We sell wooden beds to guesthouses and small hotels, and they keep asking for a bedside piece to match.
Please design a wooden nightstand with one drawer above a cupboard that can be closed.

1. We expect to sell 200 a year, in small batches to order. Works cost should stay under €130 each, with no more than €1,500 of special tooling in all.
2. Our mattresses lie 680 mm above the floor. The stand's top should be level with them, or up to 60 mm higher.
3. It must fit a bay 550 mm wide and 500 mm deep, handles included, with everything shut.
4. The aisle is narrow. Whatever closes the cupboard may never stand more than 40 mm in front of the case, whether open, shut or in between.
5. A box 250 mm wide, 225 mm high and 300 mm deep must go straight into the cupboard.
6. The drawer must hold a folder of 300 x 230 x 40 mm and 2.5 kg in all. It must open at least 200 mm, stop by itself without dropping, and come out for cleaning without tools.
7. The top must carry 40 kg anywhere, since guests lean on it. The cupboard must carry 8 kg.
8. Cleaners drag it over carpet. A foot that catches must take 100 N from any side.
9. The cupboard's closure and the empty drawer must each move with 15 N or less. The closure must stay where it is left. Things that lean on the inside with 20 N must not rub on it or jam it.
10. Rooms range from 30 to 70% humidity over the year. Nothing may stick or split.
11. The beds are red-brown hardwood with a satin finish and turned posts. The stand must match, with no metal in sight from the front when shut.
12. One person must be able to carry it: 18 kg at most.

We have a general furniture works with sawing, planing, turning, CNC routing, steam bending, veneer pressing, upholstery and spraying. Local suppliers offer hardware, sheet metal, glass, textiles, boards and machined plastics.

## Design

**What the bed, the bay and the guests settle**

1. **Size and loads.** The top stands at 710 mm, 30 above the mattress, and measures 478 x 418 mm. The knobs bring the depth to 431.5 mm. I design for 500 N on the top, 100 N in the cupboard and 30 N in the drawer, which is more than the brief asks. The legs stand at the case's corners, so the top's front edge lies only 35 mm outside the feet's centres. There 500 N tips with 17.5 N·m, while the stand's 15 kg holds with about 147 N x 174 mm = 25.6 N·m.

**Closing a cupboard with no room to swing a door**

2. **A tambour that slides sideways.** A hinged leaf for a 250 mm opening swings out far beyond 40 mm. Two sliding panels uncover only half the width: a 550 mm case with 42 mm posts leaves 466 between them, so 233 mm. A shutter that rises would need a spring or a balance to stay where it is left. Slats on a level track stay put by friction and vanish round the corner. The clear opening is 280 x 256 mm.

3. **A turn of 94 degrees.** The slats wrap a circle of 54.7 mm radius at their backs, and nine joints share the turn. After a square turn their faces would run at x = 194 mm, but the rear post begins at 183. Moving the bend left would cost opening width. Four more degrees bring the faces to 175 mm at the post, which clears it by 8. A 44 mm cover strip hides the bend, where the joints gape.

4. **Tracks routed into the floor and the panel above.** Bought track would add cost and show. The grooves are 7 mm wide for slat tongues of 4.5. The lower one is 6.5 deep and carries the door on its 7.5 mm tongues, so the shoulders clear the floor by 1. The upper one is 8 deep, so the door runs free there. Both panels are 18 mm thick to hold the tracks.

5. **A pull stile that can't lock.** The hand pulls the knob's rim 33.5 mm in front of the track. On guides 42 mm long, the stile locks only at a friction of 42 / (2 x 33.5) = 0.63. Acetal shoes on wood have about 0.25. The shoes' round shanks sit in keyhole seats in the stile, and a batten shuts them in and clamps the canvas.

6. **A wall in front of the pocket.** Stored things must not press on the parked slats. A 4 mm curved wall runs 6.5 mm clear of the canvas and turns inward at the rear. It begins behind the bend, and it can't guard the shut door.

**A drawer that stops, yet comes out**

7. **Wooden runners with slippery tape.** Metal slides would show and cost more than a 3 kg drawer deserves. Six strips of UHMW-PE tape lie under, beside and above the drawer's sides. After 240 mm about 100 mm is still inside. The contents' centre is then 70 mm in front of the support, so they press the rear up on the kickers with 30 x 70 / 100 = 21 N. The drawer's own weight adds about 11.

8. **A turn button as the stop.** Upright, it overlaps a catch under the top by 9 mm. Turned level by hand, it lets the drawer out. It stands inside the drawer's back, which takes most of the blow.

**Legs that catch on carpet**

9. **Post and leg in one length.** A screwed-on leg would load its joint with 100 N x 278 mm = 27.8 N·m. A continuous post carries this in its own grain. The thinnest place high on the leg is a neck 31.5 mm across: 100 x 262 / 3,070 mm³ = 8.5 MPa, low for hardwood.

10. **Tenons that pass each other.** The rails lie toward the outside of the posts. Their mortises, 26 mm deep, therefore miss each other by at least 3 mm.

**Wide boards that swell**

11. **Each wide board is fixed along one line at most.** Across the grain I allow about 1%, or 4 mm on the top, an estimate. The top's middle screws sit in round holes and the others in slots. Floor and track panel are glued at the front and have 4 mm of room at the rear, so their tracks move together. The side panels float, with 2 mm of room at each upright edge.

12. **Acacia where it shows.** It takes the beds' stain and satin lacquer. To save mass, the side panels are 7.5 mm thick and the plywood back 6. The top is 15 mm: if only its front 100 mm carries 500 N over the 366 mm between the posts, the stress is 45,750 / 3,750 = 12 MPa.

**Making 200 a year with simple tooling**

- Posts: turned on a CNC lathe, then routed, and the rear right one drilled for the wall strap. The mortises have round ends, and the coves suit a round tool.
- Rails and runners: sawn, with tenons routed round to fill the mortises.
- Cover strip, kickers, pull stile, batten and small blocks: sawn, then routed or drilled where needed.
- Top, floor, track panel, side panels: glued-up boards, sawn or CNC-routed. One track drawing serves both tracks.
- Slats: 36 bevelled strips, with both tongues cut in one set-up.
- Inner wall: eight 0.5 mm veneers pressed over a simple form.
- Drawer: routed half-blind dovetails; front and back take the same sockets.
- Back and drawer bottom: sawn plywood.
- Shoes: routed from 6 mm acetal sheet. Canvas: cotton duck, cut flat.
- Knobs: turned, and screwed from behind.
- Bought: 28 screws, washers, glide tape, felt pads, and the wall strap with its snap hook and wall eye.

**Assembly**

1. Glue up each side round its dry panel, with its kicker; the right one also takes the cover strip.
2. Glue the runners between drawer rail and middle rail, add the guides, then glue and screw on the track panel.
3. Glue the floor to the sill rail, stand the inner wall in it and lay the runner frame on top.
4. Join this and the remaining rear rails to the sides, clamp square, and stick on the tapes.
5. Screw the catch to the top. Fix the top from the cupboard, through holes in the track panel.
6. Glue the slats to the canvas and feed them into the waxed tracks from the rear.
7. Set the shoes in the tracks, push the stile onto them, then fit knob and batten.
8. Glue up the drawer round its bottom, and fit its knob and button. Slide it in with the button level, turn this upright, and glue the stops against the flush drawer.
9. Screw on the back, stick on the pads and screw the wall strap to the rear right post.

**Check against the brief**

1. Cost: not costed, so neither the €130 nor the €1,500 of tooling is shown. Materials, working times and the inner wall's form must be priced before release. Routed tracks, taped runners and plain forms serve it.
2. Height: met, 30 mm above the mattress.
3. Bay: met, 478 x 431.5 mm.
4. Aisle: met; the door's knob stands out 27.5 mm.
5. Box: met; 280 x 256 mm clear, and 360 deep behind the shut door's batten.
6. Drawer: met. It is 339 mm wide inside, 293 long at the button and almost 50 high. It opens 240 mm and comes out by hand. Its front sags about 2.4 mm when fully open.
7. Loads: met by calculation for the top, with 12 MPa where such hardwood breaks at roughly 80 or more. The floor sees 100 x 414 / 4 over a 100 mm strip, or 2 MPa. Both still need a load test.
8. Caught foot: to be tested. The leg's neck sees only 8.5 MPa, but the side panels float, so the glued tenons must keep the sides from racking.
9. Forces: to be tested. I estimate 3 N for the waxed door, 9 N if it runs badly, and 5 N for the empty drawer. Staying put: met, as friction holds the door on its level track. Leaning things: missed in part. The inner wall guards the pocket, and its give under 20 N needs a test, but nothing keeps things off the bend or the shut door. Before release, the cupboard must get a guard that keeps things off both and lifts out, so that the box still goes straight in. The model lacks it, and its form has to be worked out: tall things lean over a low rail, a full board walls up the cupboard, and one piece across door and bend is wider than the 280 mm opening it must come out through.
10. Humidity: to be tested over a season.
11. Looks: met for metal, as no screw shows from the front. Colour and sheen have yet to be matched, with a stained and lacquered acacia sample held against a bed.
12. Mass: met, about 15 kg.

**A hold against tipping**

About 90 N down on the front of the open drawer tips the empty stand when it stands free. Someone could be hurt, so a webbing strap ties it to the wall. Two screws on washers hold the strap on the rear right post, and its snap hook hangs behind that leg, out of sight from the front. With 200 N on the drawer's front the strap pulls with (200 - 90) x 252 / 370 = 75 N.

The hook clips into an eye that comes in the box and is fixed with screws to suit the wall. The eye is set to leave the strap about 15 mm of slack. Cleaners can then reach under the case and unhook it by hand before they drag the stand, and they must hook it again afterwards. Before release, the strap must be tested with the drawer open.

Weak spots I accept:
- The drawer has 1 mm of play a side, so the 1.5 mm gaps beside its front can become 0.5 and 2.5.
- Only 4 mm of wood remains above the upper track at the panel's rebated edges.

design.py (build123d, millimetres) builds the pieces and their assembly, and ends with product, the parts list, where each made piece names the folder of its shop programs. Its other words: bodies: what moves as one, the first standing still; joins: how the copies of a body hold; joints: a tree, each at 0 in the pose drawn; holds_by: the pair that keeps a setting, or hand, or load; stops: copies that meet at the end of a range; followers: pushed along until they touch; order: each copy with the way it comes from, and how far; show: about six seconds of the product at work; flexes: a piece that bends as the hinge; in_place: wound, tied or threaded where it sits; carries: the load of its use; yearly: how many are made in a year; spec: the ratings, loads, sizes and flows of such a product; turn: leaves its place by turning.

FILE: design.py
"""Nightstand on four turned legs, with a drawer over a cupboard that a tambour door closes."""
from math import radians, tan

from build123d import *


# Case
WIDTH, DEPTH, HEIGHT = 450, 390, 710
TOP_T, OVERHANG, TOP_CORNER = 15, 14, 2
POST, LEG = 42, 278
RAIL_H, MID_RAIL_H, OPENING_H, COVER_W = 36, 42, 256, 44
EASE = 1.5  # edge radius of top, posts and pull stile; other edges are eased by hand but drawn sharp
RAIL_T = 18
FIT, PLAY = 0.2, 0.5  # clearance of glued joints and of loose ones
MORTISE_W, MORTISE_L, GLUE_ROOM = 8, 20, 1  # round-ended mortises
TENON_L, STUB_L, TENON_LEAD = 25, 10, 1  # the tenons are rounded to fill them, and chamfered to start
GROOVE, SWELL = 8, 2  # depth of the panel grooves, and room in them to swell
HOUSING_W, HOUSING_D = 6, 5  # grooves in the side rails for the tongues of floor and kickers
DECK_T, DECK_EDGE, LIP = 18, 12, 6  # floor and track panel, their rebated edges, and the front rails' lips that hide these
NOTCH_R, NOTCH_GAP, DECK_SWELL = 4, 1, 4  # both are glued at the front only, and swell alike toward the rear
THIN_PLY, REBATE, REBATE_R, BACK_RISE = 6, 12, 3, 7  # the back and its rebate
PAD_D, PAD_T = 20, 1  # felt under the feet
STRAP_W, STRAP_T, STRAP_L, STRAP_Z = 20, 1.5, 130, 360  # wall strap, and the height of its upper end on the rear right post
STRAP_SCREWS, STRAP_PILOT_L = (-32, -12), 24

# Turned profiles: radius, height and rounding of each corner
LEG_SHAPE = [(11, PAD_T, 0), (12.5, 18.5, 2), (15, 21.5, 2.5), (12.5, 24.5, 2),  # foot, lower ring
             (12.5, 35.5, 2), (16, 39, 3), (13, 42.5, 2), (18, 160, 5000),  # upper ring, taper
             (20.5, 254.5, 3), (18.5, 256.5, 2), (18.5, 259, 2),  # shoulder, bead
             (15, 262, 2), (20.5, 269, 4), (20.5, LEG, 0)]  # neck, collar
KNOB_SHAPE = [(10, 0, 0), (10, 3, 1.5), (6.5, 6, 3), (6.5, 11, 3),  # base, neck
              (13.5, 15, 4), (13.5, 23, 4), (10, 26.5, 2), (4, 27.5, 30), (0, 27.5, 0)]  # head

# Tambour door
STILE_W, STILE_T, DOOR_GAP = 42, 16, 1.5
TRACK_W = 7
TRACK_D, TRACK_GAP, TRACK_LAND = 6.5, 0.3, 4  # its depth, the gap before the tongues as drawn, and the wood left round the bend
TURN = 94  # the track turns a little more than square, and runs out past the rear post for feeding the door in
SLATS, PITCH, SLAT_T, SLAT_BEVEL = 36, 10, 7, 1.5
BEND_JOINTS = 9  # joints that share the turn
FOLD_RANGE = (-2, 12.5)  # backward the slats' edges meet, forward the tongues meet the track
TONGUE_T, TONGUE_L, TONGUE_NOTCH = 4.5, 7.5, 2  # cut back at the leading edge, so each slat trails the one before
SOLE_T, SOLE_H, SHANK_D, SHANK_SET = 6, 5, 25, 8  # acetal shoes guide the pull stile over its whole width
CANVAS_T, CANVAS_H, BATTEN_W = 0.5, 250, 32  # cotton duck, and the batten that clamps it to the pull stile
RELIEF_W, RELIEF_D = 8, 12  # the front right post's inner corner is cut back for the bend
WALL_INSET, WALL_Y, WALL_R, WALL_END = 9, 164, 42, 103  # centre line of the inner wall, which runs so far behind the slats
WALL_VENEERS, VENEER_T, WALL_SEAT = 8, 0.5, 5

# Drawer
DRAWER_GAP = 1.5
DRAWER_PULL = 240  # until the turn button meets the catch
DRAWER_L, SIDE_T, SIDE_H, END_T = 310, 12, 63, 15  # inside length, sides and back
TAILS, TAIL_PITCH, TAIL_D, TAIL_L, TAIL_ANGLE = 3, 21, 12, 10, 8  # half-blind dovetails
BOTTOM_SEAT, DRAWER_LEAD = 5, 3  # the bottom's groove, and the chamfer round the back
RUNNER_W, GUIDE_W, GUIDE_H, STOP_W, STOP_L, STOP_H = 34, 16, 40, 20, 22, 15
GLIDE_L, GLIDE_W, GLIDE_T, GLIDE_SETBACK = 320, 12, 0.5, 3  # slippery tape under, beside and over the drawer's sides
KICKER_W, KICKER_T, KICKER_LEAD = 88, 18, 8
BUTTON_L, BUTTON_W, BUTTON_T, BUTTON_Z = 60, 22, 12, 48
CATCH_L, CATCH_W, CATCH_T = 80, 24, 14

# Screws: 3.5 wood screws, countersunk, and pan-head on washers in the slots
SCREW_D, HEAD_D, CLEAR_D, PILOT_D = 3.5, 7, 4, 2.5
PILOT_L, SHORT_PILOT_L, PAN_PILOT_L, KNOB_PILOT_L = 15, 13, 12, 23
SLOT_W, SLOT_RUN, SLOT_T, RECESS_W, MIDDLE_D = 6.5, 6, 13, 13, 5  # counterbored slots let top and track panel swell
WASHER_BORE, WASHER_D, WASHER_T = 4.3, 12, 1  # ISO 7093 M4
WAVE_D, WAVE_T, WAVE_GAP = 9, 0.5, 0.7  # DIN 137 M4, which keeps the turn button where it is set
TOP_SCREW_X, TOP_SCREWS, ACCESS_D = 132, (-120, 0, 120), 16  # driven from the cupboard through holes in the track panel
PANEL_SCREW_X, PANEL_SCREWS = 160, (-60, 60)  # the track panel hangs from the runners
BACK_SCREWS, STILE_SCREWS, CATCH_SCREWS = (-140, 0, 140), (-85, 85), (-15, 15)

# Faces and levels of the case
IN_X, IN_Y = WIDTH / 2 - POST, DEPTH / 2 - POST
SIDE_IN, FRONT_IN, REAR_IN = WIDTH / 2 - RAIL_T, RAIL_T - DEPTH / 2, DEPTH / 2 - THIN_PLY - RAIL_T
SILL, CASE_TOP = LEG + RAIL_H, HEIGHT - TOP_T
LINTEL = SILL + OPENING_H
DRAWER_Z, OPENING_Z, BACK_Z = LINTEL + MID_RAIL_H, SILL + OPENING_H / 2, LEG + BACK_RISE
TENON_DROP = DECK_EDGE + MORTISE_L / 2
LOW_Z, SILL_Z, MID_Z, HIGH_Z = LEG + RAIL_H / 2, SILL - TENON_DROP, LINTEL + TENON_DROP, CASE_TOP - RAIL_H / 2
RUNNER_L, RUNNER_H = REAR_IN - FRONT_IN, MID_RAIL_H - DECK_T
RUNNER_X, RUNNER_Y, RUNNER_Z = IN_X - RUNNER_W / 2, FRONT_IN + RUNNER_L / 2, DRAWER_Z - RUNNER_H / 2
FLOOR_HOUSING, KICKER_HOUSING = (RAIL_H + HOUSING_W) / 2 - DECK_T, KICKER_T - (RAIL_H + HOUSING_W) / 2

# The open door: its first joint lies at DOOR_X, DOOR_Y, and the slats' backs wrap a circle of BEND_R
FOLD = TURN / BEND_JOINTS
FOLDS = [FOLD] * BEND_JOINTS + [0] * (SLATS - BEND_JOINTS)
BEND_R = PITCH / 2 / tan(radians(FOLD / 2))
TRACK_R, WALL_T = BEND_R + TONGUE_T + TRACK_GAP - TRACK_W / 2, WALL_VENEERS * VENEER_T
DOOR_X, DOOR_Y = IN_X - COVER_W - DOOR_GAP, STILE_T - DEPTH / 2
BEND_X, BEND_Y = DOOR_X - PITCH / 2, DOOR_Y + BEND_R
DOOR_H, STILE_H = OPENING_H + 2 * TRACK_D, OPENING_H - 2 * DOOR_GAP
TRAVEL, SHANK_Z = DOOR_X - STILE_W + IN_X, STILE_H / 2 - SHANK_SET
JOINTS = [Pos(DOOR_X, DOOR_Y, OPENING_Z) * Rot(Z=FOLD)]
for fold in FOLDS[1:]:
    JOINTS.append(JOINTS[-1] * Pos(PITCH, 0) * Rot(Z=fold))

DRAWER_W, DRAWER_H = 2 * (IN_X - DRAWER_GAP), CASE_TOP - DRAWER_Z
SIDE_Z, BOTTOM_GROOVE = GLIDE_T + SIDE_H / 2, THIN_PLY + PLAY
TAIL_Z = SIDE_Z - (TAILS - 1) * TAIL_PITCH / 2  # the lowest tail hides the bottom's groove
CATCH_Y = FRONT_IN + DRAWER_L - BUTTON_T - DRAWER_PULL - CATCH_W / 2
SIDES, STANDING, HANGING = (-1, 1), (Align.CENTER, Align.CENTER, Align.MIN), (Align.CENTER, Align.CENTER, Align.MAX)


def on_face(y, way, points):
    """Places (x, z) on the face at y, which looks along way (1 or -1) in y."""
    return [Pos(x, y, z) * Rot(X=-90 * way) for x, z in points]


# Holes, each in its own piece's frame; a rail's inner face looks toward +y
REAR_PILOTS = on_face(-RAIL_T / 2, -1, [(x, 0) for x in BACK_SCREWS])
BACK_HOLES = on_face(THIN_PLY / 2, 1, [(x, z - BACK_Z) for z in (SILL_Z, MID_Z, HIGH_Z) for x in BACK_SCREWS])
BATTEN_HOLES = on_face(SLAT_T / 2, 1, [(0, z) for z in (0, *STILE_SCREWS)])
STILE_HOLES = on_face(STILE_T / 2, 1, [(0, z) for z in (0, *STILE_SCREWS)])
SHOE_SEATS = on_face(STILE_T / 2, 1, [(0, s * SHANK_Z) for s in SIDES])
FRONT_HOLES, KNOB_PILOT = on_face(0, 1, [(0, DRAWER_H / 2)]), [Rot(X=180)]
BUTTON_HOLE, BUTTON_PILOT = on_face(-BUTTON_T / 2, -1, [(0, 0)]), on_face(0, 1, [(0, BUTTON_Z)])
CATCH_HOLES = [Pos(x, 0) * Rot(X=180) for x in CATCH_SCREWS]
CATCH_PILOTS = [Pos(x, CATCH_Y) for x in CATCH_SCREWS]
STRAP_HOLES = on_face(STRAP_T / 2, 1, [(0, z) for z in STRAP_SCREWS])
STRAP_PILOTS = on_face(POST / 2, 1, [(REBATE / 2, STRAP_Z + z) for z in STRAP_SCREWS])
TOP_PILOTS = [Pos(s * TOP_SCREW_X, y) for s in SIDES for y in TOP_SCREWS]
KICKER_SLOTS = [Pos(TOP_SCREW_X - SIDE_IN, y) * Rot(X=180) for y in TOP_SCREWS]
RUNNER_SLOTS = [Pos(PANEL_SCREW_X - RUNNER_X, y, RUNNER_H / 2) for y in PANEL_SCREWS]
PANEL_PILOTS = [Pos(s * PANEL_SCREW_X, RUNNER_Y + y, DECK_T) for s in SIDES for y in PANEL_SCREWS]


def pilot_holes(places, depth=PILOT_L):
    with Locations(places):
        Hole(PILOT_D / 2, depth)


def screw_holes(places):
    with Locations(places):
        CounterSinkHole(CLEAR_D / 2, HEAD_D / 2, counter_sink_angle=90)


def screw_slots(places, thickness):
    for width, depth in (RECESS_W, thickness - SLOT_T), (SLOT_W, thickness):
        with BuildSketch(*places) as slots:
            SlotCenterToCenter(SLOT_RUN, width, rotation=90)
        extrude(slots.sketch, -depth, mode=Mode.SUBTRACT)


def turned_line(shape):
    with BuildLine() as line:
        FilletPolyline([(r, z) for r, z, _ in shape], radius=[corner[2] for corner in shape[1:-1]])
    return line.wire()


def turned(shape):
    outline = turned_line(shape)
    with BuildPart() as part:
        with BuildSketch(Plane.XZ):
            with BuildLine():
                add(outline)
                Polyline(shape[0][:2], (0, shape[0][1]), (0, shape[-1][1]))
                if shape[-1][0]:
                    Line((0, shape[-1][1]), shape[-1][:2])
            make_face()
        revolve(axis=Axis.Z)
    return part.part


def make_top():  # edge-glued boards with the grain from side to side, drawn as one
    with BuildPart() as top:
        with BuildSketch():
            RectangleRounded(WIDTH + 2 * OVERHANG, DEPTH + 2 * OVERHANG, TOP_CORNER)
        extrude(amount=TOP_T)
        fillet(top.edges().filter_by(Plane.XY), EASE)
        pilot_holes(TOP_PILOTS + CATCH_PILOTS, PAN_PILOT_L)
    return top.part


def post_mortises(rear):
    """The offset from the post's axis and the heights of the front or rear rails."""
    return (POST - RAIL_T) / 2 - THIN_PLY * rear, (SILL_Z, MID_Z, HIGH_Z) if rear else (SILL_Z, MID_Z)


def make_post(sx, sy):
    """Post and leg in one length, for the corner toward sx, sy."""
    inset, heights = post_mortises(sy > 0)
    leg, side = turned(LEG_SHAPE), sx * (POST - RAIL_T) / 2
    side_face, rail_face = Plane.XZ.offset(sy * POST / 2), Plane.YZ.offset(-sx * POST / 2)
    with BuildPart() as post:
        with BuildSketch(Plane.XY.offset(LEG)):
            RectangleRounded(POST, POST, EASE)
        extrude(amount=CASE_TOP - LEG)
        add(leg)
        with BuildSketch(side_face), Locations((side, LOW_Z), (side, HIGH_Z)):
            SlotOverall(MORTISE_L, MORTISE_W, rotation=90)
        with BuildSketch(rail_face), Locations([(sy * inset, z) for z in heights]):
            SlotOverall(MORTISE_L, MORTISE_W, rotation=90)
        extrude(amount=TENON_L + GLUE_ROOM, both=True, mode=Mode.SUBTRACT)
        with BuildSketch(side_face), Locations((side, (LOW_Z + HIGH_Z) / 2)):
            SlotCenterToCenter(HIGH_Z - LOW_Z, MORTISE_W, rotation=90)
        extrude(amount=GROOVE, both=True, mode=Mode.SUBTRACT)
        if sy > 0:  # stopped rebate for the back
            with BuildSketch(rail_face), Locations((POST / 2, CASE_TOP)):
                RectangleRounded(2 * THIN_PLY, 2 * (CASE_TOP - BACK_Z + REBATE_R), REBATE_R)
            extrude(amount=REBATE, both=True, mode=Mode.SUBTRACT)
            if sx > 0:  # the wall strap hangs here
                pilot_holes(STRAP_PILOTS, STRAP_PILOT_L)
        elif sx > 0:  # groove for the cover strip, and relief for the door's bend
            with BuildSketch(rail_face):
                SlotCenterPoint((-inset, OPENING_Z), (-inset, SILL), MORTISE_W)
            extrude(amount=GROOVE, both=True, mode=Mode.SUBTRACT)
            with BuildSketch(side_face):
                SlotCenterPoint((-POST / 2, OPENING_Z), (-POST / 2, SILL - DECK_T), 2 * RELIEF_W)
            extrude(amount=RELIEF_D, both=True, mode=Mode.SUBTRACT)
    return post.part


def tenon_section(across):
    with BuildSketch(across) as section:
        SlotOverall(MORTISE_L - FIT, MORTISE_W - FIT)
    return section.sketch.face()


def tenons(between, length=TENON_L, across=Plane.ZY):
    """A rounded tenon beyond each shoulder, with a chamfer at its tip."""
    section = tenon_section(across)
    with BuildPart() as bar:
        extrude(section, between / 2 + length, both=True)
        chamfer(bar.edges().filter_by(across), TENON_LEAD)
    add(bar.part)


def side_rail(housing_z):
    """The panel's groove is in its upper edge, and a housing in its inner face."""
    with BuildPart() as rail:
        Box(2 * IN_Y, RAIL_T, RAIL_H)
        with Locations((0, 0, (RAIL_H - GROOVE) / 2)):
            Box(DEPTH, MORTISE_W, GROOVE, mode=Mode.SUBTRACT)
        with Locations((0, (RAIL_T - HOUSING_D) / 2, housing_z)):
            Box(DEPTH, HOUSING_D, HOUSING_W, mode=Mode.SUBTRACT)
        tenons(2 * IN_Y)
    return rail.part


def make_side_rail():  # its housing carries the floor
    return side_rail(FLOOR_HOUSING)


def make_upper_side_rail():  # it stands upside down, and its housing holds the kicker
    return side_rail(KICKER_HOUSING)


def deck_rail(height, lipped):
    """A cross rail on the rebated edge of floor or track panel; a front one has a lip, a rear one takes the back's screws."""
    with Locations((0, 0, MORTISE_L / 2)):
        Box(2 * IN_X, RAIL_T, height - DECK_EDGE, align=HANGING)
    tenons(2 * IN_X)
    if lipped:
        with Locations((0, (LIP - RAIL_T) / 2, TENON_DROP)):
            Box(2 * IN_X, LIP, DECK_EDGE, align=HANGING)
    else:
        pilot_holes(REAR_PILOTS)


def runner_mortises():
    with BuildSketch(Plane.XZ.offset(-RAIL_T / 2)) as mortises, Locations([(s * RUNNER_X, MID_Z - RUNNER_Z) for s in SIDES]):
        SlotOverall(MORTISE_L, MORTISE_W)
    extrude(mortises.sketch, STUB_L + GLUE_ROOM, mode=Mode.SUBTRACT)


def make_sill_rail():
    with BuildPart() as rail:
        deck_rail(RAIL_H, lipped=True)
    return rail.part


def make_drawer_rail():
    with BuildPart() as rail:
        deck_rail(MID_RAIL_H, lipped=True)
        runner_mortises()
    return rail.part


def make_floor_rail():
    with BuildPart() as rail:
        deck_rail(RAIL_H, lipped=False)
    return rail.part


def make_middle_rail():
    with BuildPart() as rail:
        deck_rail(MID_RAIL_H, lipped=False)
        runner_mortises()
    return rail.part


def make_rear_rail():
    with BuildPart() as rail:
        Box(2 * IN_X, RAIL_T, RAIL_H)
        tenons(2 * IN_X)
        pilot_holes(REAR_PILOTS)
    return rail.part


def cover_section():
    """Its face lies at y = 0 and its tongue toward +x; its back is bevelled, and the slats pass close behind its thin edge."""
    tip, back = COVER_W + GROOVE - GLUE_ROOM, (RAIL_T + MORTISE_W - FIT) / 2
    return [(0, 0), (tip, 0), (tip, back), (COVER_W, back), (0, LIP)]


def make_cover_strip():
    with BuildPart() as strip:
        with BuildSketch():
            Polygon(cover_section(), align=None)
            with Locations((COVER_W + GROOVE / 2, 0)):
                Rectangle(GROOVE, RAIL_T - MORTISE_W + FIT, mode=Mode.SUBTRACT)
        extrude(amount=OPENING_H / 2, both=True)
    return strip.part


def block(x, y, z):
    with BuildPart() as part:
        Box(x, y, z, align=STANDING)
    return part.part


def make_side_panel():  # edge-glued boards with the grain upright, drawn as one
    return block(MORTISE_W - PLAY, 2 * (IN_Y + GROOVE - SWELL), CASE_TOP - RAIL_H - SILL + 2 * GROOVE - PLAY)


def door_line(start, radius, run):
    """Along the front from x = start, round the bend, and so far along the right side."""
    with BuildLine() as line:
        front = Line((start, BEND_Y - radius), (BEND_X, BEND_Y - radius))
        bend = JernArc(front @ 1, front % 1, radius, TURN)
        PolarLine(bend @ 1, run, TURN)
    return line.wire()


def track_line():
    return door_line(-IN_X - TRACK_W, TRACK_R, DEPTH / 2 - BEND_Y)


def canvas_line():
    return door_line(DOOR_X - (STILE_W + BATTEN_W) / 2, BEND_R - CANVAS_T / 2, (SLATS - BEND_JOINTS + 0.5) * PITCH - PLAY)


def wall_line(spare=0):
    """From the end of the door's bend, or so far before it, along the track and round the rear corner."""
    start = Vector(BEND_X, BEND_Y) + Vector(-spare, WALL_INSET - BEND_R).rotate(Axis.Z, TURN)
    with BuildLine() as line:
        FilletPolyline(start, (start.X + (WALL_Y - start.Y) / tan(radians(TURN)), WALL_Y), (WALL_END, WALL_Y), radius=WALL_R)
    return line.wire()


def groove_plan(line, width):
    with BuildSketch() as plan:
        make_face(line.offset_2d(width / 2).edges())
    return plan.face()


def round_inside_corners(radius):
    offset(amount=radius, kind=Kind.INTERSECTION)
    offset(amount=-radius)


def deck_plan(reach, radius=NOTCH_R):
    """Outline of floor or track panel, notched for the posts; it reaches so far into the side rails."""
    front, rear = LIP - DEPTH / 2, REAR_IN + RAIL_T - DECK_SWELL
    with BuildSketch() as plan:
        with Locations((0, (front + rear) / 2)):
            Rectangle(2 * (IN_X - NOTCH_GAP), rear - front)
        with Locations((0, (NOTCH_GAP - DECK_SWELL) / 2)):
            Rectangle(2 * (SIDE_IN + reach - PLAY), 2 * IN_Y - NOTCH_GAP - DECK_SWELL)
        with Locations((BEND_X, BEND_Y)):
            Circle(TRACK_R + TRACK_W / 2 + TRACK_LAND)
        round_inside_corners(radius)
    return plan.face()


def deck(reach, way, track_depth):  # edge-glued boards with the grain from side to side, drawn as one
    """A hardwood panel with its grooved face at z = 0 and its thickness along way."""
    outline = deck_plan(reach)
    track, seat = groove_plan(track_line(), TRACK_W), groove_plan(wall_line(SWELL), WALL_T + PLAY)
    with BuildPart() as panel:
        extrude(outline, DECK_T, dir=(0, 0, way))
        with Locations([(0, y, way * DECK_T) for y in (FRONT_IN - RAIL_T / 2, REAR_IN + RAIL_T / 2 - DECK_SWELL)]):
            Box(WIDTH, RAIL_T, 2 * (DECK_T - DECK_EDGE), mode=Mode.SUBTRACT)
        extrude(track, track_depth, dir=(0, 0, way), mode=Mode.SUBTRACT)
        extrude(seat, WALL_SEAT, dir=(0, 0, way), mode=Mode.SUBTRACT)
    return panel.part


def make_floor():
    panel = deck(HOUSING_D, -1, TRACK_D)
    with BuildPart() as floor:
        add(panel)
        with Locations([(s * (SIDE_IN - PLAY + RAIL_T / 2), 0) for s in SIDES]):  # dry tongues
            Box(RAIL_T, DEPTH, 2 * (DECK_T - HOUSING_W + FIT), mode=Mode.SUBTRACT)
    return floor.part


def make_track_panel():  # its track is deeper, so that the door runs free
    panel = deck(0, 1, TRACK_D + DOOR_GAP)
    with BuildPart() as ceiling:
        add(panel)
        pilot_holes(PANEL_PILOTS, PAN_PILOT_L)
        with Locations(TOP_PILOTS):
            Hole(ACCESS_D / 2)
    return ceiling.part


def bent(line, thickness, height):
    with BuildPart() as part:
        with BuildSketch():
            trace(line, thickness)
        extrude(amount=height, dir=(0, 0, 1))
    return part.part


def make_inner_wall():  # veneers glued up over a form, drawn as one
    return bent(wall_line(), WALL_T, OPENING_H + 2 * WALL_SEAT - PLAY)

def make_back():
    with BuildPart() as back:
        Box(2 * (IN_X + REBATE - PLAY), THIN_PLY, CASE_TOP - BACK_Z - PLAY, align=STANDING)
        screw_holes(BACK_HOLES)
    return back.part


def kicker_plan(radius=NOTCH_R):
    """Its outer edge lies at x = 0, where a tongue stands out between the notches for the posts."""
    with BuildSketch() as plan, Locations((-KICKER_W, 0)):
        Rectangle(KICKER_W - SIDE_IN + IN_X - NOTCH_GAP, 2 * (REAR_IN - NOTCH_GAP), align=(Align.MIN, Align.CENTER))
        Rectangle(KICKER_W + HOUSING_D - PLAY, 2 * (IN_Y - NOTCH_GAP), align=(Align.MIN, Align.CENTER))
        round_inside_corners(radius)
    return plan.face()


def make_kicker():  # it keeps the drawer from tipping and holds the top down
    outline = kicker_plan()
    with BuildPart() as kicker:
        extrude(outline, KICKER_T)
        ends = kicker.edges().group_by(Axis.Z)[0].sort_by(Axis.Y)
        chamfer([ends[0], ends[-1]], KICKER_LEAD)
        with Locations((HOUSING_D / 2, 0, HOUSING_W - FIT)):
            Box(HOUSING_D, DEPTH, KICKER_T, align=STANDING, mode=Mode.SUBTRACT)
        screw_slots(KICKER_SLOTS[::2], KICKER_T)
        with Locations(KICKER_SLOTS[1]):
            CounterBoreHole(MIDDLE_D / 2, RECESS_W / 2, KICKER_T - SLOT_T)
    return kicker.part

def make_runner():
    with BuildPart() as runner:
        Box(RUNNER_W, RUNNER_L, RUNNER_H)
        tenons(RUNNER_L, STUB_L, Plane.XZ)
        screw_slots(RUNNER_SLOTS, RUNNER_H)
    return runner.part


def make_guide():  # glued against the runner, which sets it flush with the posts
    return block(GUIDE_W, 2 * (IN_Y - NOTCH_GAP), GUIDE_H)


def make_glide_tape():
    return block(GLIDE_W, GLIDE_L, GLIDE_T)


def make_drawer_stop():
    return block(STOP_W, STOP_L, STOP_H)


def make_catch():
    with BuildPart() as catch:
        Box(CATCH_L, CATCH_W, CATCH_T, align=STANDING)
        screw_holes(CATCH_HOLES)
    return catch.part


def make_turn_button():  # upright, the catch presses it against the inside of the drawer's back; level, it lets the drawer out
    with BuildPart() as button:
        Box(BUTTON_W, BUTTON_T, BUTTON_L)
        with Locations(BUTTON_HOLE):
            Hole(CLEAR_D / 2)
    return button.part


def slat_section():
    half = (PITCH - FIT) / 2
    edge = [(half, 0), (half, SLAT_BEVEL - SLAT_T), (half - SLAT_BEVEL, -SLAT_T)]
    return [(PITCH / 2 - x, y) for x, y in edge] + [(PITCH / 2 + x, y) for x, y in reversed(edge)]


def make_slat():  # each end is cut back to a tongue that is flush with its back
    with BuildPart() as slat:
        with BuildSketch():
            Polygon(slat_section(), align=None)
        extrude(amount=DOOR_H / 2, both=True)
        with Locations([(0, -SLAT_T, s * DOOR_H / 2) for s in SIDES]):
            Box(2 * PITCH, 2 * (SLAT_T - TONGUE_T), 2 * TONGUE_L, mode=Mode.SUBTRACT)
            Box(2 * TONGUE_NOTCH, 2 * SLAT_T, 2 * TONGUE_L, mode=Mode.SUBTRACT)
    return slat.part


def make_pull_stile():
    with BuildPart() as stile:
        with BuildSketch():
            RectangleRounded(STILE_W, STILE_T, EASE)
        extrude(amount=STILE_H / 2, both=True)
        with Locations(SHOE_SEATS):  # they break through the ends, and lock the shoes like keyholes
            Hole(SHANK_D / 2, TONGUE_T)
        pilot_holes(STILE_HOLES[1:], SHORT_PILOT_L)
        with Locations(STILE_HOLES[0]):
            Hole(CLEAR_D / 2)
    return stile.part


def shoe_plan():
    """The sole runs in the track at y = 0, and the round shank lies in the back of the pull stile."""
    with BuildSketch() as plan:
        RectangleRounded(STILE_W, SOLE_H, EASE, align=(Align.CENTER, Align.MIN))
        with Locations((0, DOOR_H / 2 - SHANK_Z)):
            Circle((SHANK_D - FIT) / 2)
        round_inside_corners(EASE)
    return plan.face()


def make_door_shoe():
    outline = shoe_plan()
    with BuildPart() as shoe:
        extrude(outline, SOLE_T, dir=(0, 0, 1))
        with Locations((0, SOLE_H, TONGUE_T)):
            Box(STILE_W, STILE_W, SOLE_T, align=(Align.CENTER, Align.MIN, Align.MIN), mode=Mode.SUBTRACT)
    return shoe.part


def make_canvas_batten():
    with BuildPart() as batten:
        Box(BATTEN_W, SLAT_T, CANVAS_H)
        screw_holes(BATTEN_HOLES)
    return batten.part


def make_canvas():  # one limp sheet glued over the backs of all the slats, as it lies with the door open
    sheet = Pos(STILE_W / 2 - DOOR_X, -DOOR_Y, -CANVAS_H / 2) * bent(canvas_line(), CANVAS_T, CANVAS_H)
    with BuildPart() as canvas:
        add(sheet)
        with Locations(BATTEN_HOLES):
            Hole(CLEAR_D / 2, SLAT_T)
    return canvas.part


def dovetails(width):
    """A row of machine-cut tails, rounded inward of x = 0, that flare from y = 0 toward -y."""
    with BuildPart() as row:
        with BuildSketch(Plane.XZ.offset(TAIL_L)), Locations((0, SIDE_Z)), GridLocations(0, TAIL_PITCH, 1, TAILS):
            SlotCenterToCenter(SIDE_T, width)
        extrude(amount=-TAIL_L, taper=TAIL_ANGLE)
        split(bisect_by=Plane.YZ)
    return row.part


def drawer_end(thickness, bottom, height):
    """Front or back of the drawer, with its inner face at y = 0."""
    sockets = Pos(-DRAWER_W / 2, 0) * dovetails(TAIL_D)
    with BuildPart() as end:
        with Locations((0, -thickness / 2, bottom)):
            Box(DRAWER_W, thickness, height, align=STANDING)
        add([sockets, sockets.mirror(Plane.YZ)], mode=Mode.SUBTRACT)
        with Locations((0, -BOTTOM_SEAT / 2, TAIL_Z)):
            Box(DRAWER_W, BOTTOM_SEAT, BOTTOM_GROOVE, mode=Mode.SUBTRACT)
    return end.part


def make_drawer_front():
    board = drawer_end(RAIL_T, DRAWER_GAP, DRAWER_H - 2 * DRAWER_GAP)
    with BuildPart() as front:
        add(board)
        screw_holes(FRONT_HOLES)
    return front.part


def make_drawer_back():
    board = drawer_end(END_T, GLIDE_T, SIDE_H)
    with BuildPart() as back:
        add(board)
        chamfer(back.edges().group_by(Axis.Y)[0], DRAWER_LEAD)
        pilot_holes(BUTTON_PILOT, SHORT_PILOT_L)
    return back.part


def make_drawer_side():
    tails = Pos(0, -DRAWER_L / 2) * dovetails(TAIL_D - FIT)
    with BuildPart() as side:
        with Locations((SIDE_T / 2, 0, SIDE_Z)):
            Box(SIDE_T, DRAWER_L, SIDE_H)
        add([tails, tails.mirror(Plane.XZ)])
        with Locations((SIDE_T - BOTTOM_SEAT / 2, 0, TAIL_Z)):
            Box(BOTTOM_SEAT, DEPTH, BOTTOM_GROOVE, mode=Mode.SUBTRACT)
    return side.part


def make_drawer_bottom():
    lap = 2 * (BOTTOM_SEAT - PLAY)
    return block(DRAWER_W - 2 * SIDE_T + lap, DRAWER_L + lap, THIN_PLY)


def make_knob():
    body = turned(KNOB_SHAPE)
    with BuildPart() as knob:
        add(body)
        pilot_holes(KNOB_PILOT, KNOB_PILOT_L)
    return knob.part


def make_screw(length, pan=False):
    r, head = SCREW_D / 2, HEAD_D / 2
    top = [(r, 0), (1.9 * r, 0), (1.9 * r, r), (1.2 * r, 1.7 * r), (0, 1.7 * r)] if pan else [(r, r - head), (head, 0), (0, 0)]
    with BuildPart() as screw:
        with BuildSketch(Plane.XZ):
            Polygon((0, -length), (0.1 * r, -length), (r, 1.2 * SCREW_D - length), *top, align=None)
        revolve(axis=Axis.Z)
    return screw.part


def make_washer(d=WASHER_D, thickness=WASHER_T):
    with BuildPart() as washer:
        Cylinder(d / 2, thickness, align=STANDING)
        Hole(WASHER_BORE / 2)
    return washer.part


def make_foot_pad():
    with BuildPart() as pad:
        Cylinder(PAD_D / 2, PAD_T, align=STANDING)
    return pad.part


def make_wall_strap():  # webbing, drawn without the snap hook at its lower end
    with BuildPart() as strap:
        Box(STRAP_W, STRAP_T, STRAP_L, align=HANGING)
        with Locations(STRAP_HOLES):
            Hole(CLEAR_D / 2)
    return strap.part


# Where the repeated pieces stand
POST_X, POST_Y = IN_X + POST / 2, IN_Y + POST / 2
FRONT_Y, REAR_Y, SIDE_X = FRONT_IN - RAIL_T / 2, REAR_IN + RAIL_T / 2, SIDE_IN + RAIL_T / 2
KICKER_Z = CASE_TOP - KICKER_T
GLIDE_X, GLIDE_Y = IN_X - GLIDE_T - GLIDE_W / 2, GLIDE_SETBACK + (GLIDE_L - DEPTH) / 2
GLIDES = [place for s in SIDES for place in (
    Pos(s * GLIDE_X, GLIDE_Y, DRAWER_Z),  # on drawer rail and runner
    Pos(s * IN_X, GLIDE_Y, DRAWER_Z + DRAWER_LEAD + GLIDE_W / 2) * Rot(Y=-90 * s),  # on front post and guide
    Pos(s * GLIDE_X, 0, KICKER_Z - GLIDE_T))]  # under the kicker
KICKERS = [Pos(s * SIDE_IN, 0, KICKER_Z) * Rot(Z=90 - 90 * s) for s in SIDES]
RUNNERS = [Pos(s * RUNNER_X, RUNNER_Y, RUNNER_Z) * Rot(Z=90 - 90 * s) for s in SIDES]
TOP_FIXINGS = [place * slot * Pos(Z=SLOT_T - KICKER_T) for place in KICKERS for slot in KICKER_SLOTS]
PANEL_FIXINGS = [place * slot * Pos(Z=SLOT_T - RUNNER_H) for place in RUNNERS for slot in RUNNER_SLOTS]
BACK, CATCH = Pos(0, (DEPTH - THIN_PLY) / 2, BACK_Z), Pos(0, CATCH_Y, CASE_TOP - CATCH_T)
STRAP = Pos(POST_X + REBATE / 2, (DEPTH + STRAP_T) / 2, STRAP_Z)
DRAWER, DOOR = Pos(0, FRONT_IN, DRAWER_Z), Pos(DOOR_X - STILE_W / 2, DOOR_Y, OPENING_Z)
BUTTON, BATTEN = DRAWER * Pos(0, DRAWER_L - BUTTON_T / 2, BUTTON_Z), DOOR * Pos(0, CANVAS_T + SLAT_T / 2)

if __name__ == "__main__":
    lower_rail, upper_rail, side_panel = make_side_rail(), make_upper_side_rail(), make_side_panel()
    runner, guide, stop, kicker, glide = make_runner(), make_guide(), make_drawer_stop(), make_kicker(), make_glide_tape()
    slat, shoe, drawer_side, knob, washer, pad = make_slat(), make_door_shoe(), make_drawer_side(), make_knob(), make_washer(), make_foot_pad()
    screw, pan_screw = {length: make_screw(length) for length in (20, 25, 40, 45)}, make_screw(25, pan=True)
    assembly = Compound(children=[
        Pos(0, 0, CASE_TOP) * make_top(),  # Top-1
        Pos(-POST_X, -POST_Y) * make_post(-1, -1),  # Front left post-1
        Pos(POST_X, -POST_Y) * make_post(1, -1),  # Front right post-1
        Pos(-POST_X, POST_Y) * make_post(-1, 1),  # Rear left post-1
        Pos(POST_X, POST_Y) * make_post(1, 1),  # Rear right post-1
        *[Rot(Z=90 * s) * Pos(0, -SIDE_X, LOW_Z) * lower_rail for s in SIDES],  # Side rail
        *[Rot(Z=90 * s) * Pos(0, -SIDE_X, HIGH_Z) * Rot(Y=180) * upper_rail for s in SIDES],  # Upper side rail
        *[Pos(s * SIDE_X, 0, SILL - GROOVE) * side_panel for s in SIDES],  # Side panel
        Pos(0, FRONT_Y, SILL_Z) * make_sill_rail(),  # Sill rail-1
        Pos(0, FRONT_Y, MID_Z) * Rot(Y=180) * make_drawer_rail(),  # Drawer rail-1
        Pos(IN_X - COVER_W, -DEPTH / 2, OPENING_Z) * make_cover_strip(),  # Cover strip-1
        Pos(0, REAR_Y, SILL_Z) * Rot(Z=180) * make_floor_rail(),  # Floor rail-1
        Pos(0, REAR_Y, MID_Z) * Rot(X=180) * make_middle_rail(),  # Middle rail-1
        Pos(0, REAR_Y, HIGH_Z) * Rot(Z=180) * make_rear_rail(),  # Rear rail-1
        Pos(0, 0, LINTEL) * make_track_panel(),  # Track panel-1
        Pos(0, 0, SILL) * make_floor(),  # Floor-1
        Pos(0, 0, SILL - WALL_SEAT) * make_inner_wall(),  # Inner wall-1
        BACK * make_back(),  # Back-1
        *[place * kicker for place in KICKERS],  # Kicker
        *[place * runner for place in RUNNERS],  # Runner
        *[Pos(s * (IN_X + GUIDE_W / 2), 0, LINTEL + DECK_T) * guide for s in SIDES],  # Guide
        *[place * glide for place in GLIDES],  # Glide tape
        *[DRAWER * Pos(s * RUNNER_X, DRAWER_L + END_T + STOP_L / 2) * stop for s in SIDES],  # Drawer stop
        CATCH * make_catch(),  # Catch-1
        DOOR * Pos(0, -STILE_T / 2) * make_pull_stile(),  # Pull stile-1
        *[DOOR * Rot(Y=flip) * Pos(0, -TONGUE_T, DOOR_H / 2) * Rot(X=-90) * shoe for flip in (0, 180)],  # Door shoe
        BATTEN * make_canvas_batten(),  # Canvas batten-1
        *[place * slat for place in JOINTS],  # Slat
        DOOR * make_canvas(),  # Canvas-1
        DRAWER * make_drawer_front(),  # Drawer front-1
        *[DRAWER * Pos(s * DRAWER_W / 2, DRAWER_L / 2) * Rot(Z=90 + 90 * s) * drawer_side for s in SIDES],  # Drawer side
        DRAWER * Pos(0, DRAWER_L) * Rot(Z=180) * make_drawer_back(),  # Drawer back-1
        DRAWER * Pos(0, DRAWER_L / 2, TAIL_Z - BOTTOM_GROOVE / 2) * make_drawer_bottom(),  # Drawer bottom-1
        BUTTON * make_turn_button(),  # Turn button-1
        *[place * knob for place in on_face(-DEPTH / 2, -1, [(0, DRAWER_Z + DRAWER_H / 2), (DOOR_X - STILE_W / 2, OPENING_Z)])],  # Knob
        DRAWER * FRONT_HOLES[0] * screw[40],  # Drawer knob screw-1
        BATTEN * BATTEN_HOLES[0] * screw[45],  # Door knob screw-1
        *[BATTEN * hole * screw[20] for hole in BATTEN_HOLES[1:]],  # Stile screw
        BUTTON * BUTTON_HOLE[0] * washer,  # Button washer-1
        BUTTON * BUTTON_HOLE[0] * Pos(Z=WASHER_T) * make_washer(WAVE_D, WAVE_T),  # Wave washer-1
        BUTTON * BUTTON_HOLE[0] * Pos(Z=WASHER_T + WAVE_GAP) * pan_screw,  # Button screw-1
        *[CATCH * hole * screw[25] for hole in CATCH_HOLES],  # Catch screw
        *[BACK * hole * screw[20] for hole in BACK_HOLES],  # Back screw
        *[place * washer for place in TOP_FIXINGS + PANEL_FIXINGS],  # Washer
        *[place * Pos(Z=WASHER_T) * pan_screw for place in TOP_FIXINGS],  # Top screw
        *[place * Pos(Z=WASHER_T) * pan_screw for place in PANEL_FIXINGS],  # Panel screw
        *[place * pad for place in GridLocations(2 * POST_X, 2 * POST_Y, 2, 2)],  # Foot pad
        STRAP * make_wall_strap(),  # Wall strap-1
        *[STRAP * hole * washer for hole in STRAP_HOLES],  # Strap washer
        *[STRAP * hole * Pos(Z=WASHER_T) * pan_screw for hole in STRAP_HOLES],  # Strap screw
    ])


def copies(name, last, first=1):
    return [f"{name}-{i}" for i in range(first, last + 1)]


def put(names, way, travel=60):
    return {"put": names, "from": way, "travel": travel}


def side_frame(hand, n, inside, *more):
    return {"group": f"{hand} side", "steps": [
        {"put": [f"Front {hand} post-1"]}, put([f"Side rail-{n}", f"Upper side rail-{n}"], REAR), put([f"Side panel-{n}"], REAR, DEPTH),
        put([f"Rear {hand} post-1"], REAR), put([f"Kicker-{n}", *more], inside)]}


LEFT, RIGHT, FRONT, REAR, BELOW, ABOVE = [-1, 0, 0], [1, 0, 0], [0, -1, 0], [0, 1, 0], [0, 0, -1], [0, 0, 1]
FEED = Vector(RIGHT).rotate(Axis.Z, TURN)
SOLID = ["Top", "Front left post", "Front right post", "Rear left post", "Rear right post", "Side rail", "Upper side rail", "Side panel",
         "Sill rail", "Drawer rail", "Cover strip", "Floor rail", "Middle rail", "Rear rail", "Track panel", "Floor",
         "Pull stile", "Canvas batten", "Slat", "Drawer front", "Knob"]
BARE = ["Kicker", "Runner", "Guide", "Drawer stop", "Catch", "Turn button", "Drawer side", "Drawer back"]
STAIN = "mahogany"  # a red-brown stain under satin lacquer
CURTAIN, TAPES = copies("Slat", SLATS), copies("Glide tape", len(GLIDES))
PIVOT = ["Button washer-1", "Wave washer-1", "Button screw-1"]
LINKS = ["door"] + [f"slat {i + 1}" for i in range(SLATS)]
PANEL_WASHERS = copies("Washer", len(TOP_FIXINGS + PANEL_FIXINGS), len(TOP_FIXINGS) + 1)
FRONT_RAILS, REAR_RAILS = ["Sill rail-1", "Drawer rail-1"], ["Floor rail-1", "Middle rail-1", "Rear rail-1"]
GLUED = {
    "Front left post-1": [*FRONT_RAILS, "Side rail-1", "Upper side rail-1", "Foot pad-1"],
    "Rear left post-1": [*REAR_RAILS, "Side rail-1", "Upper side rail-1", "Foot pad-2"],
    "Front right post-1": [*FRONT_RAILS, "Side rail-2", "Upper side rail-2", "Foot pad-3", "Cover strip-1"],
    "Rear right post-1": [*REAR_RAILS, "Side rail-2", "Upper side rail-2", "Foot pad-4"],
    "Floor-1": ["Sill rail-1"], "Track panel-1": ["Drawer rail-1"],
    **{f"Runner-{n}": ["Drawer rail-1", "Middle rail-1", f"Drawer stop-{n}", tape] for n, tape in enumerate(TAPES[::3], 1)},
    **{f"Guide-{n}": [f"Runner-{n}", tape] for n, tape in enumerate(TAPES[1::3], 1)},
    **{f"Kicker-{n}": [f"Upper side rail-{n}", tape] for n, tape in enumerate(TAPES[2::3], 1)},
    "Drawer front-1": copies("Drawer side", 2), "Drawer back-1": copies("Drawer side", 2),
    "Canvas-1": CURTAIN[:1],
}

product = {
    "name": "Tambour nightstand",
    "yearly": 200,
    "pieces": {
        **{name: {"folder": name.lower().replace(" ", "_"), "material": material, "finish": finish}
           for names, material, finish in ((SOLID, "acacia", STAIN), (BARE, "acacia", "acacia"),
                                           (["Inner wall", "Back"], "plywood", STAIN), (["Drawer bottom"], "plywood", "plywood"),
                                           (["Door shoe"], "acetal (POM)", "black plastic"),
                                           (["Canvas"], "fabric", "dark brown fabric")) for name in names},
        **{name: {"bought": "WOOD 3.5x20"} for name in ("Back screw", "Stile screw")},
        "Catch screw": {"bought": "WOOD 3.5x25"},
        "Drawer knob screw": {"bought": "WOOD 3.5x40"},
        "Door knob screw": {"bought": "WOOD 3.5x45"},
        **{name: {"bought": "TAPPING 3.5x25"} for name in ("Top screw", "Panel screw", "Button screw", "Strap screw")},
        **{name: {"bought": "large washer ISO 7093 M4, 4.3 x 12 x 1", "material": "mild steel S235", "finish": "zinc steel", "grams": 0.8}
           for name in ("Washer", "Button washer", "Strap washer")},
        "Wave washer": {"bought": "DIN137 M4"},
        "Glide tape": {"bought": "self-adhesive UHMW-PE glide tape 12 x 0.5", "material": "UHMW-PE", "finish": "black plastic", "grams": 1.8},
        "Foot pad": {"bought": "self-adhesive felt pad 20 x 1", "material": "felt", "finish": "dark brown felt", "grams": 0.1},
        "Wall strap": {"bought": "webbing strap 20 x 1.5 with snap hook and wall eye", "material": "fabric", "finish": "dark brown fabric", "grams": 20},
    },
    "bodies": {
        "case": ["Top-1"],
        "drawer": ["Drawer front-1", *copies("Drawer side", 2), "Drawer back-1", "Drawer bottom-1", "Knob-1", "Drawer knob screw-1", *PIVOT],
        "button": ["Turn button-1"],
        "door": ["Pull stile-1", *copies("Door shoe", 2), "Canvas-1", "Canvas batten-1", "Knob-2", "Door knob screw-1", *copies("Stile screw", 2)],
        **{link: [slat] for link, slat in zip(LINKS[1:], CURTAIN)},
    },

    # Pads and tapes stick by their own adhesive, and side panels and inner wall stand dry but captive in their grooves
    "joins": [[piece, other, "glue"] for piece, others in GLUED.items() for other in others]
    + [["Side panel-1", "Side rail-1", "rests"], ["Side panel-2", "Side rail-2", "rests"], ["Inner wall-1", "Floor-1", "rests"]],
    "joints": [
        {"name": "drawer", "type": "slide", "on": "case", "moves": "drawer", "at": DRAWER.position, "axis": FRONT, "range": [0, DRAWER_PULL]},
        {"name": "button", "type": "hinge", "on": "drawer", "moves": "button", "at": BUTTON.position, "axis": REAR,
         "holds_by": ["Turn button-1", "Drawer back-1"]},
        {"name": "door", "type": "slide", "on": "case", "moves": "door", "at": DOOR.position, "axis": LEFT, "range": [-DOOR_GAP, TRAVEL]},
        *[{"name": f"fold {i + 1}", "type": "hinge", "on": LINKS[i], "moves": LINKS[i + 1], "at": JOINTS[i].position, "axis": ABOVE,
           "range": [end - FOLDS[i] for end in FOLD_RANGE], "flexes": "Canvas-1"} for i in reversed(range(SLATS))],
    ],
    "stops": [
        *[{"joint": "drawer", "at": 0, "between": ["Drawer back-1", name]} for name in copies("Drawer stop", 2)],
        {"joint": "drawer", "at": DRAWER_PULL, "between": ["Turn button-1", "Catch-1"]},
        {"joint": "door", "at": -DOOR_GAP, "between": ["Pull stile-1", "Cover strip-1"]},
        {"joint": "door", "at": TRAVEL, "between": ["Pull stile-1", "Front left post-1"]},
    ],
    "followers": [{"joint": f"fold {i + 1}", "between": [slat, "Track panel-1"], "toward": -1} for i, slat in enumerate(CURTAIN)],

    "order": [
        side_frame("left", 1, RIGHT), side_frame("right", 2, LEFT, "Cover strip-1"),
        {"group": "web frame", "steps": [
            {"put": ["Drawer rail-1"]}, put(copies("Runner", 2), REAR), put(["Middle rail-1"], REAR),
            put(["Guide-1"], LEFT), put(["Guide-2"], RIGHT), put(["Track panel-1"], BELOW),
            put(PANEL_WASHERS, ABOVE), put(copies("Panel screw", len(PANEL_FIXINGS)), ABOVE)]},
        {"group": "middle", "steps": [
            {"put": ["Floor-1"]}, put(["Sill rail-1"], BELOW), put(["Inner wall-1"], ABOVE), put(["@web frame"], ABOVE)]},
        {"put": ["@left side"]}, put(["Floor rail-1", "Rear rail-1"], RIGHT), put(["@middle"], RIGHT, WIDTH), put(["@right side"], RIGHT),
        put(TAPES[:3], RIGHT, IN_X), put(TAPES[3:], LEFT, IN_X),
        {"group": "top", "steps": [{"put": ["Top-1"]}, put(["Catch-1"], BELOW), put(copies("Catch screw", 2), BELOW)]},
        put(["@top"], ABOVE),
        *[{"put": [f"{name}-{n}"], "path": [[0, 0, OPENING_Z - KICKER_Z], [-place.position.X, 0, 0], [0, DEPTH, 0]]}
          for n, place in enumerate(TOP_FIXINGS, 1) for name in ("Washer", "Top screw")],
        # The canvas is glued over the slats on the bench, and this curtain is fed into the waxed tracks from the rear;
        # its way is given link by link
        *[{**put([slat], FEED, DEPTH), "turn": {"at": [BEND_X, BEND_Y, 0], "axis": ABOVE, "angle": TURN - n * FOLD}}
          for n, slat in enumerate(CURTAIN[:BEND_JOINTS - 1], 1)],
        *[put([slat], FEED, DEPTH) for slat in CURTAIN[BEND_JOINTS - 1:]], {"put": ["Canvas-1"], "in_place": "threaded"},
        *[{"put": [name], "path": [[0, 0, s * SHANK_D], [0, -60, 0]]} for name, s in zip(copies("Door shoe", 2), SIDES)],
        put(["Pull stile-1"], FRONT), put(["Knob-2"], FRONT),
        *[{"put": names, "path": [[0, 60, 0], [-80, DEPTH, 0]]} for names in (["Canvas batten-1"], [*copies("Stile screw", 2), "Door knob screw-1"])],
        {"group": "drawer", "steps": [
            {"put": ["Drawer front-1"]}, put(["Drawer side-1"], LEFT), put(["Drawer back-1"], RIGHT),
            put(["Drawer bottom-1"], RIGHT, WIDTH), put(["Drawer side-2"], RIGHT),
            put(["Knob-1"], FRONT), put(["Drawer knob screw-1"], REAR), *[put([name], FRONT) for name in ("Turn button-1", *PIVOT)]]},
        # The drawer goes in with its button level and is set flush, and its stops are then glued against it
        put(["@drawer"], FRONT, DEPTH), put(copies("Drawer stop", 2), REAR),
        put(["Back-1"], REAR), put(copies("Back screw", len(BACK_HOLES)), REAR), put(copies("Foot pad", 4), BELOW),
        put(["Wall strap-1"], REAR), put(copies("Strap washer", len(STRAP_HOLES)), REAR), put(copies("Strap screw", len(STRAP_HOLES)), REAR),
    ],
    "show": [{"move": {"door": TRAVEL}, "seconds": 2}, {"move": {"drawer": DRAWER_PULL}, "seconds": 1.2},
             {"move": {"drawer": 0}, "seconds": 1.2}, {"move": {"door": 0}, "seconds": 2}],
    "carries": [{"on": ["Top-1"], "newtons": 500}, {"on": ["Floor-1"], "newtons": 100}, {"on": ["Drawer bottom-1"], "newtons": 30}],
    "spec": {"size": [WIDTH + 2 * OVERHANG, DEPTH + OVERHANG + KNOB_SHAPE[-1][1], HEIGHT], "grams": 15000},
}
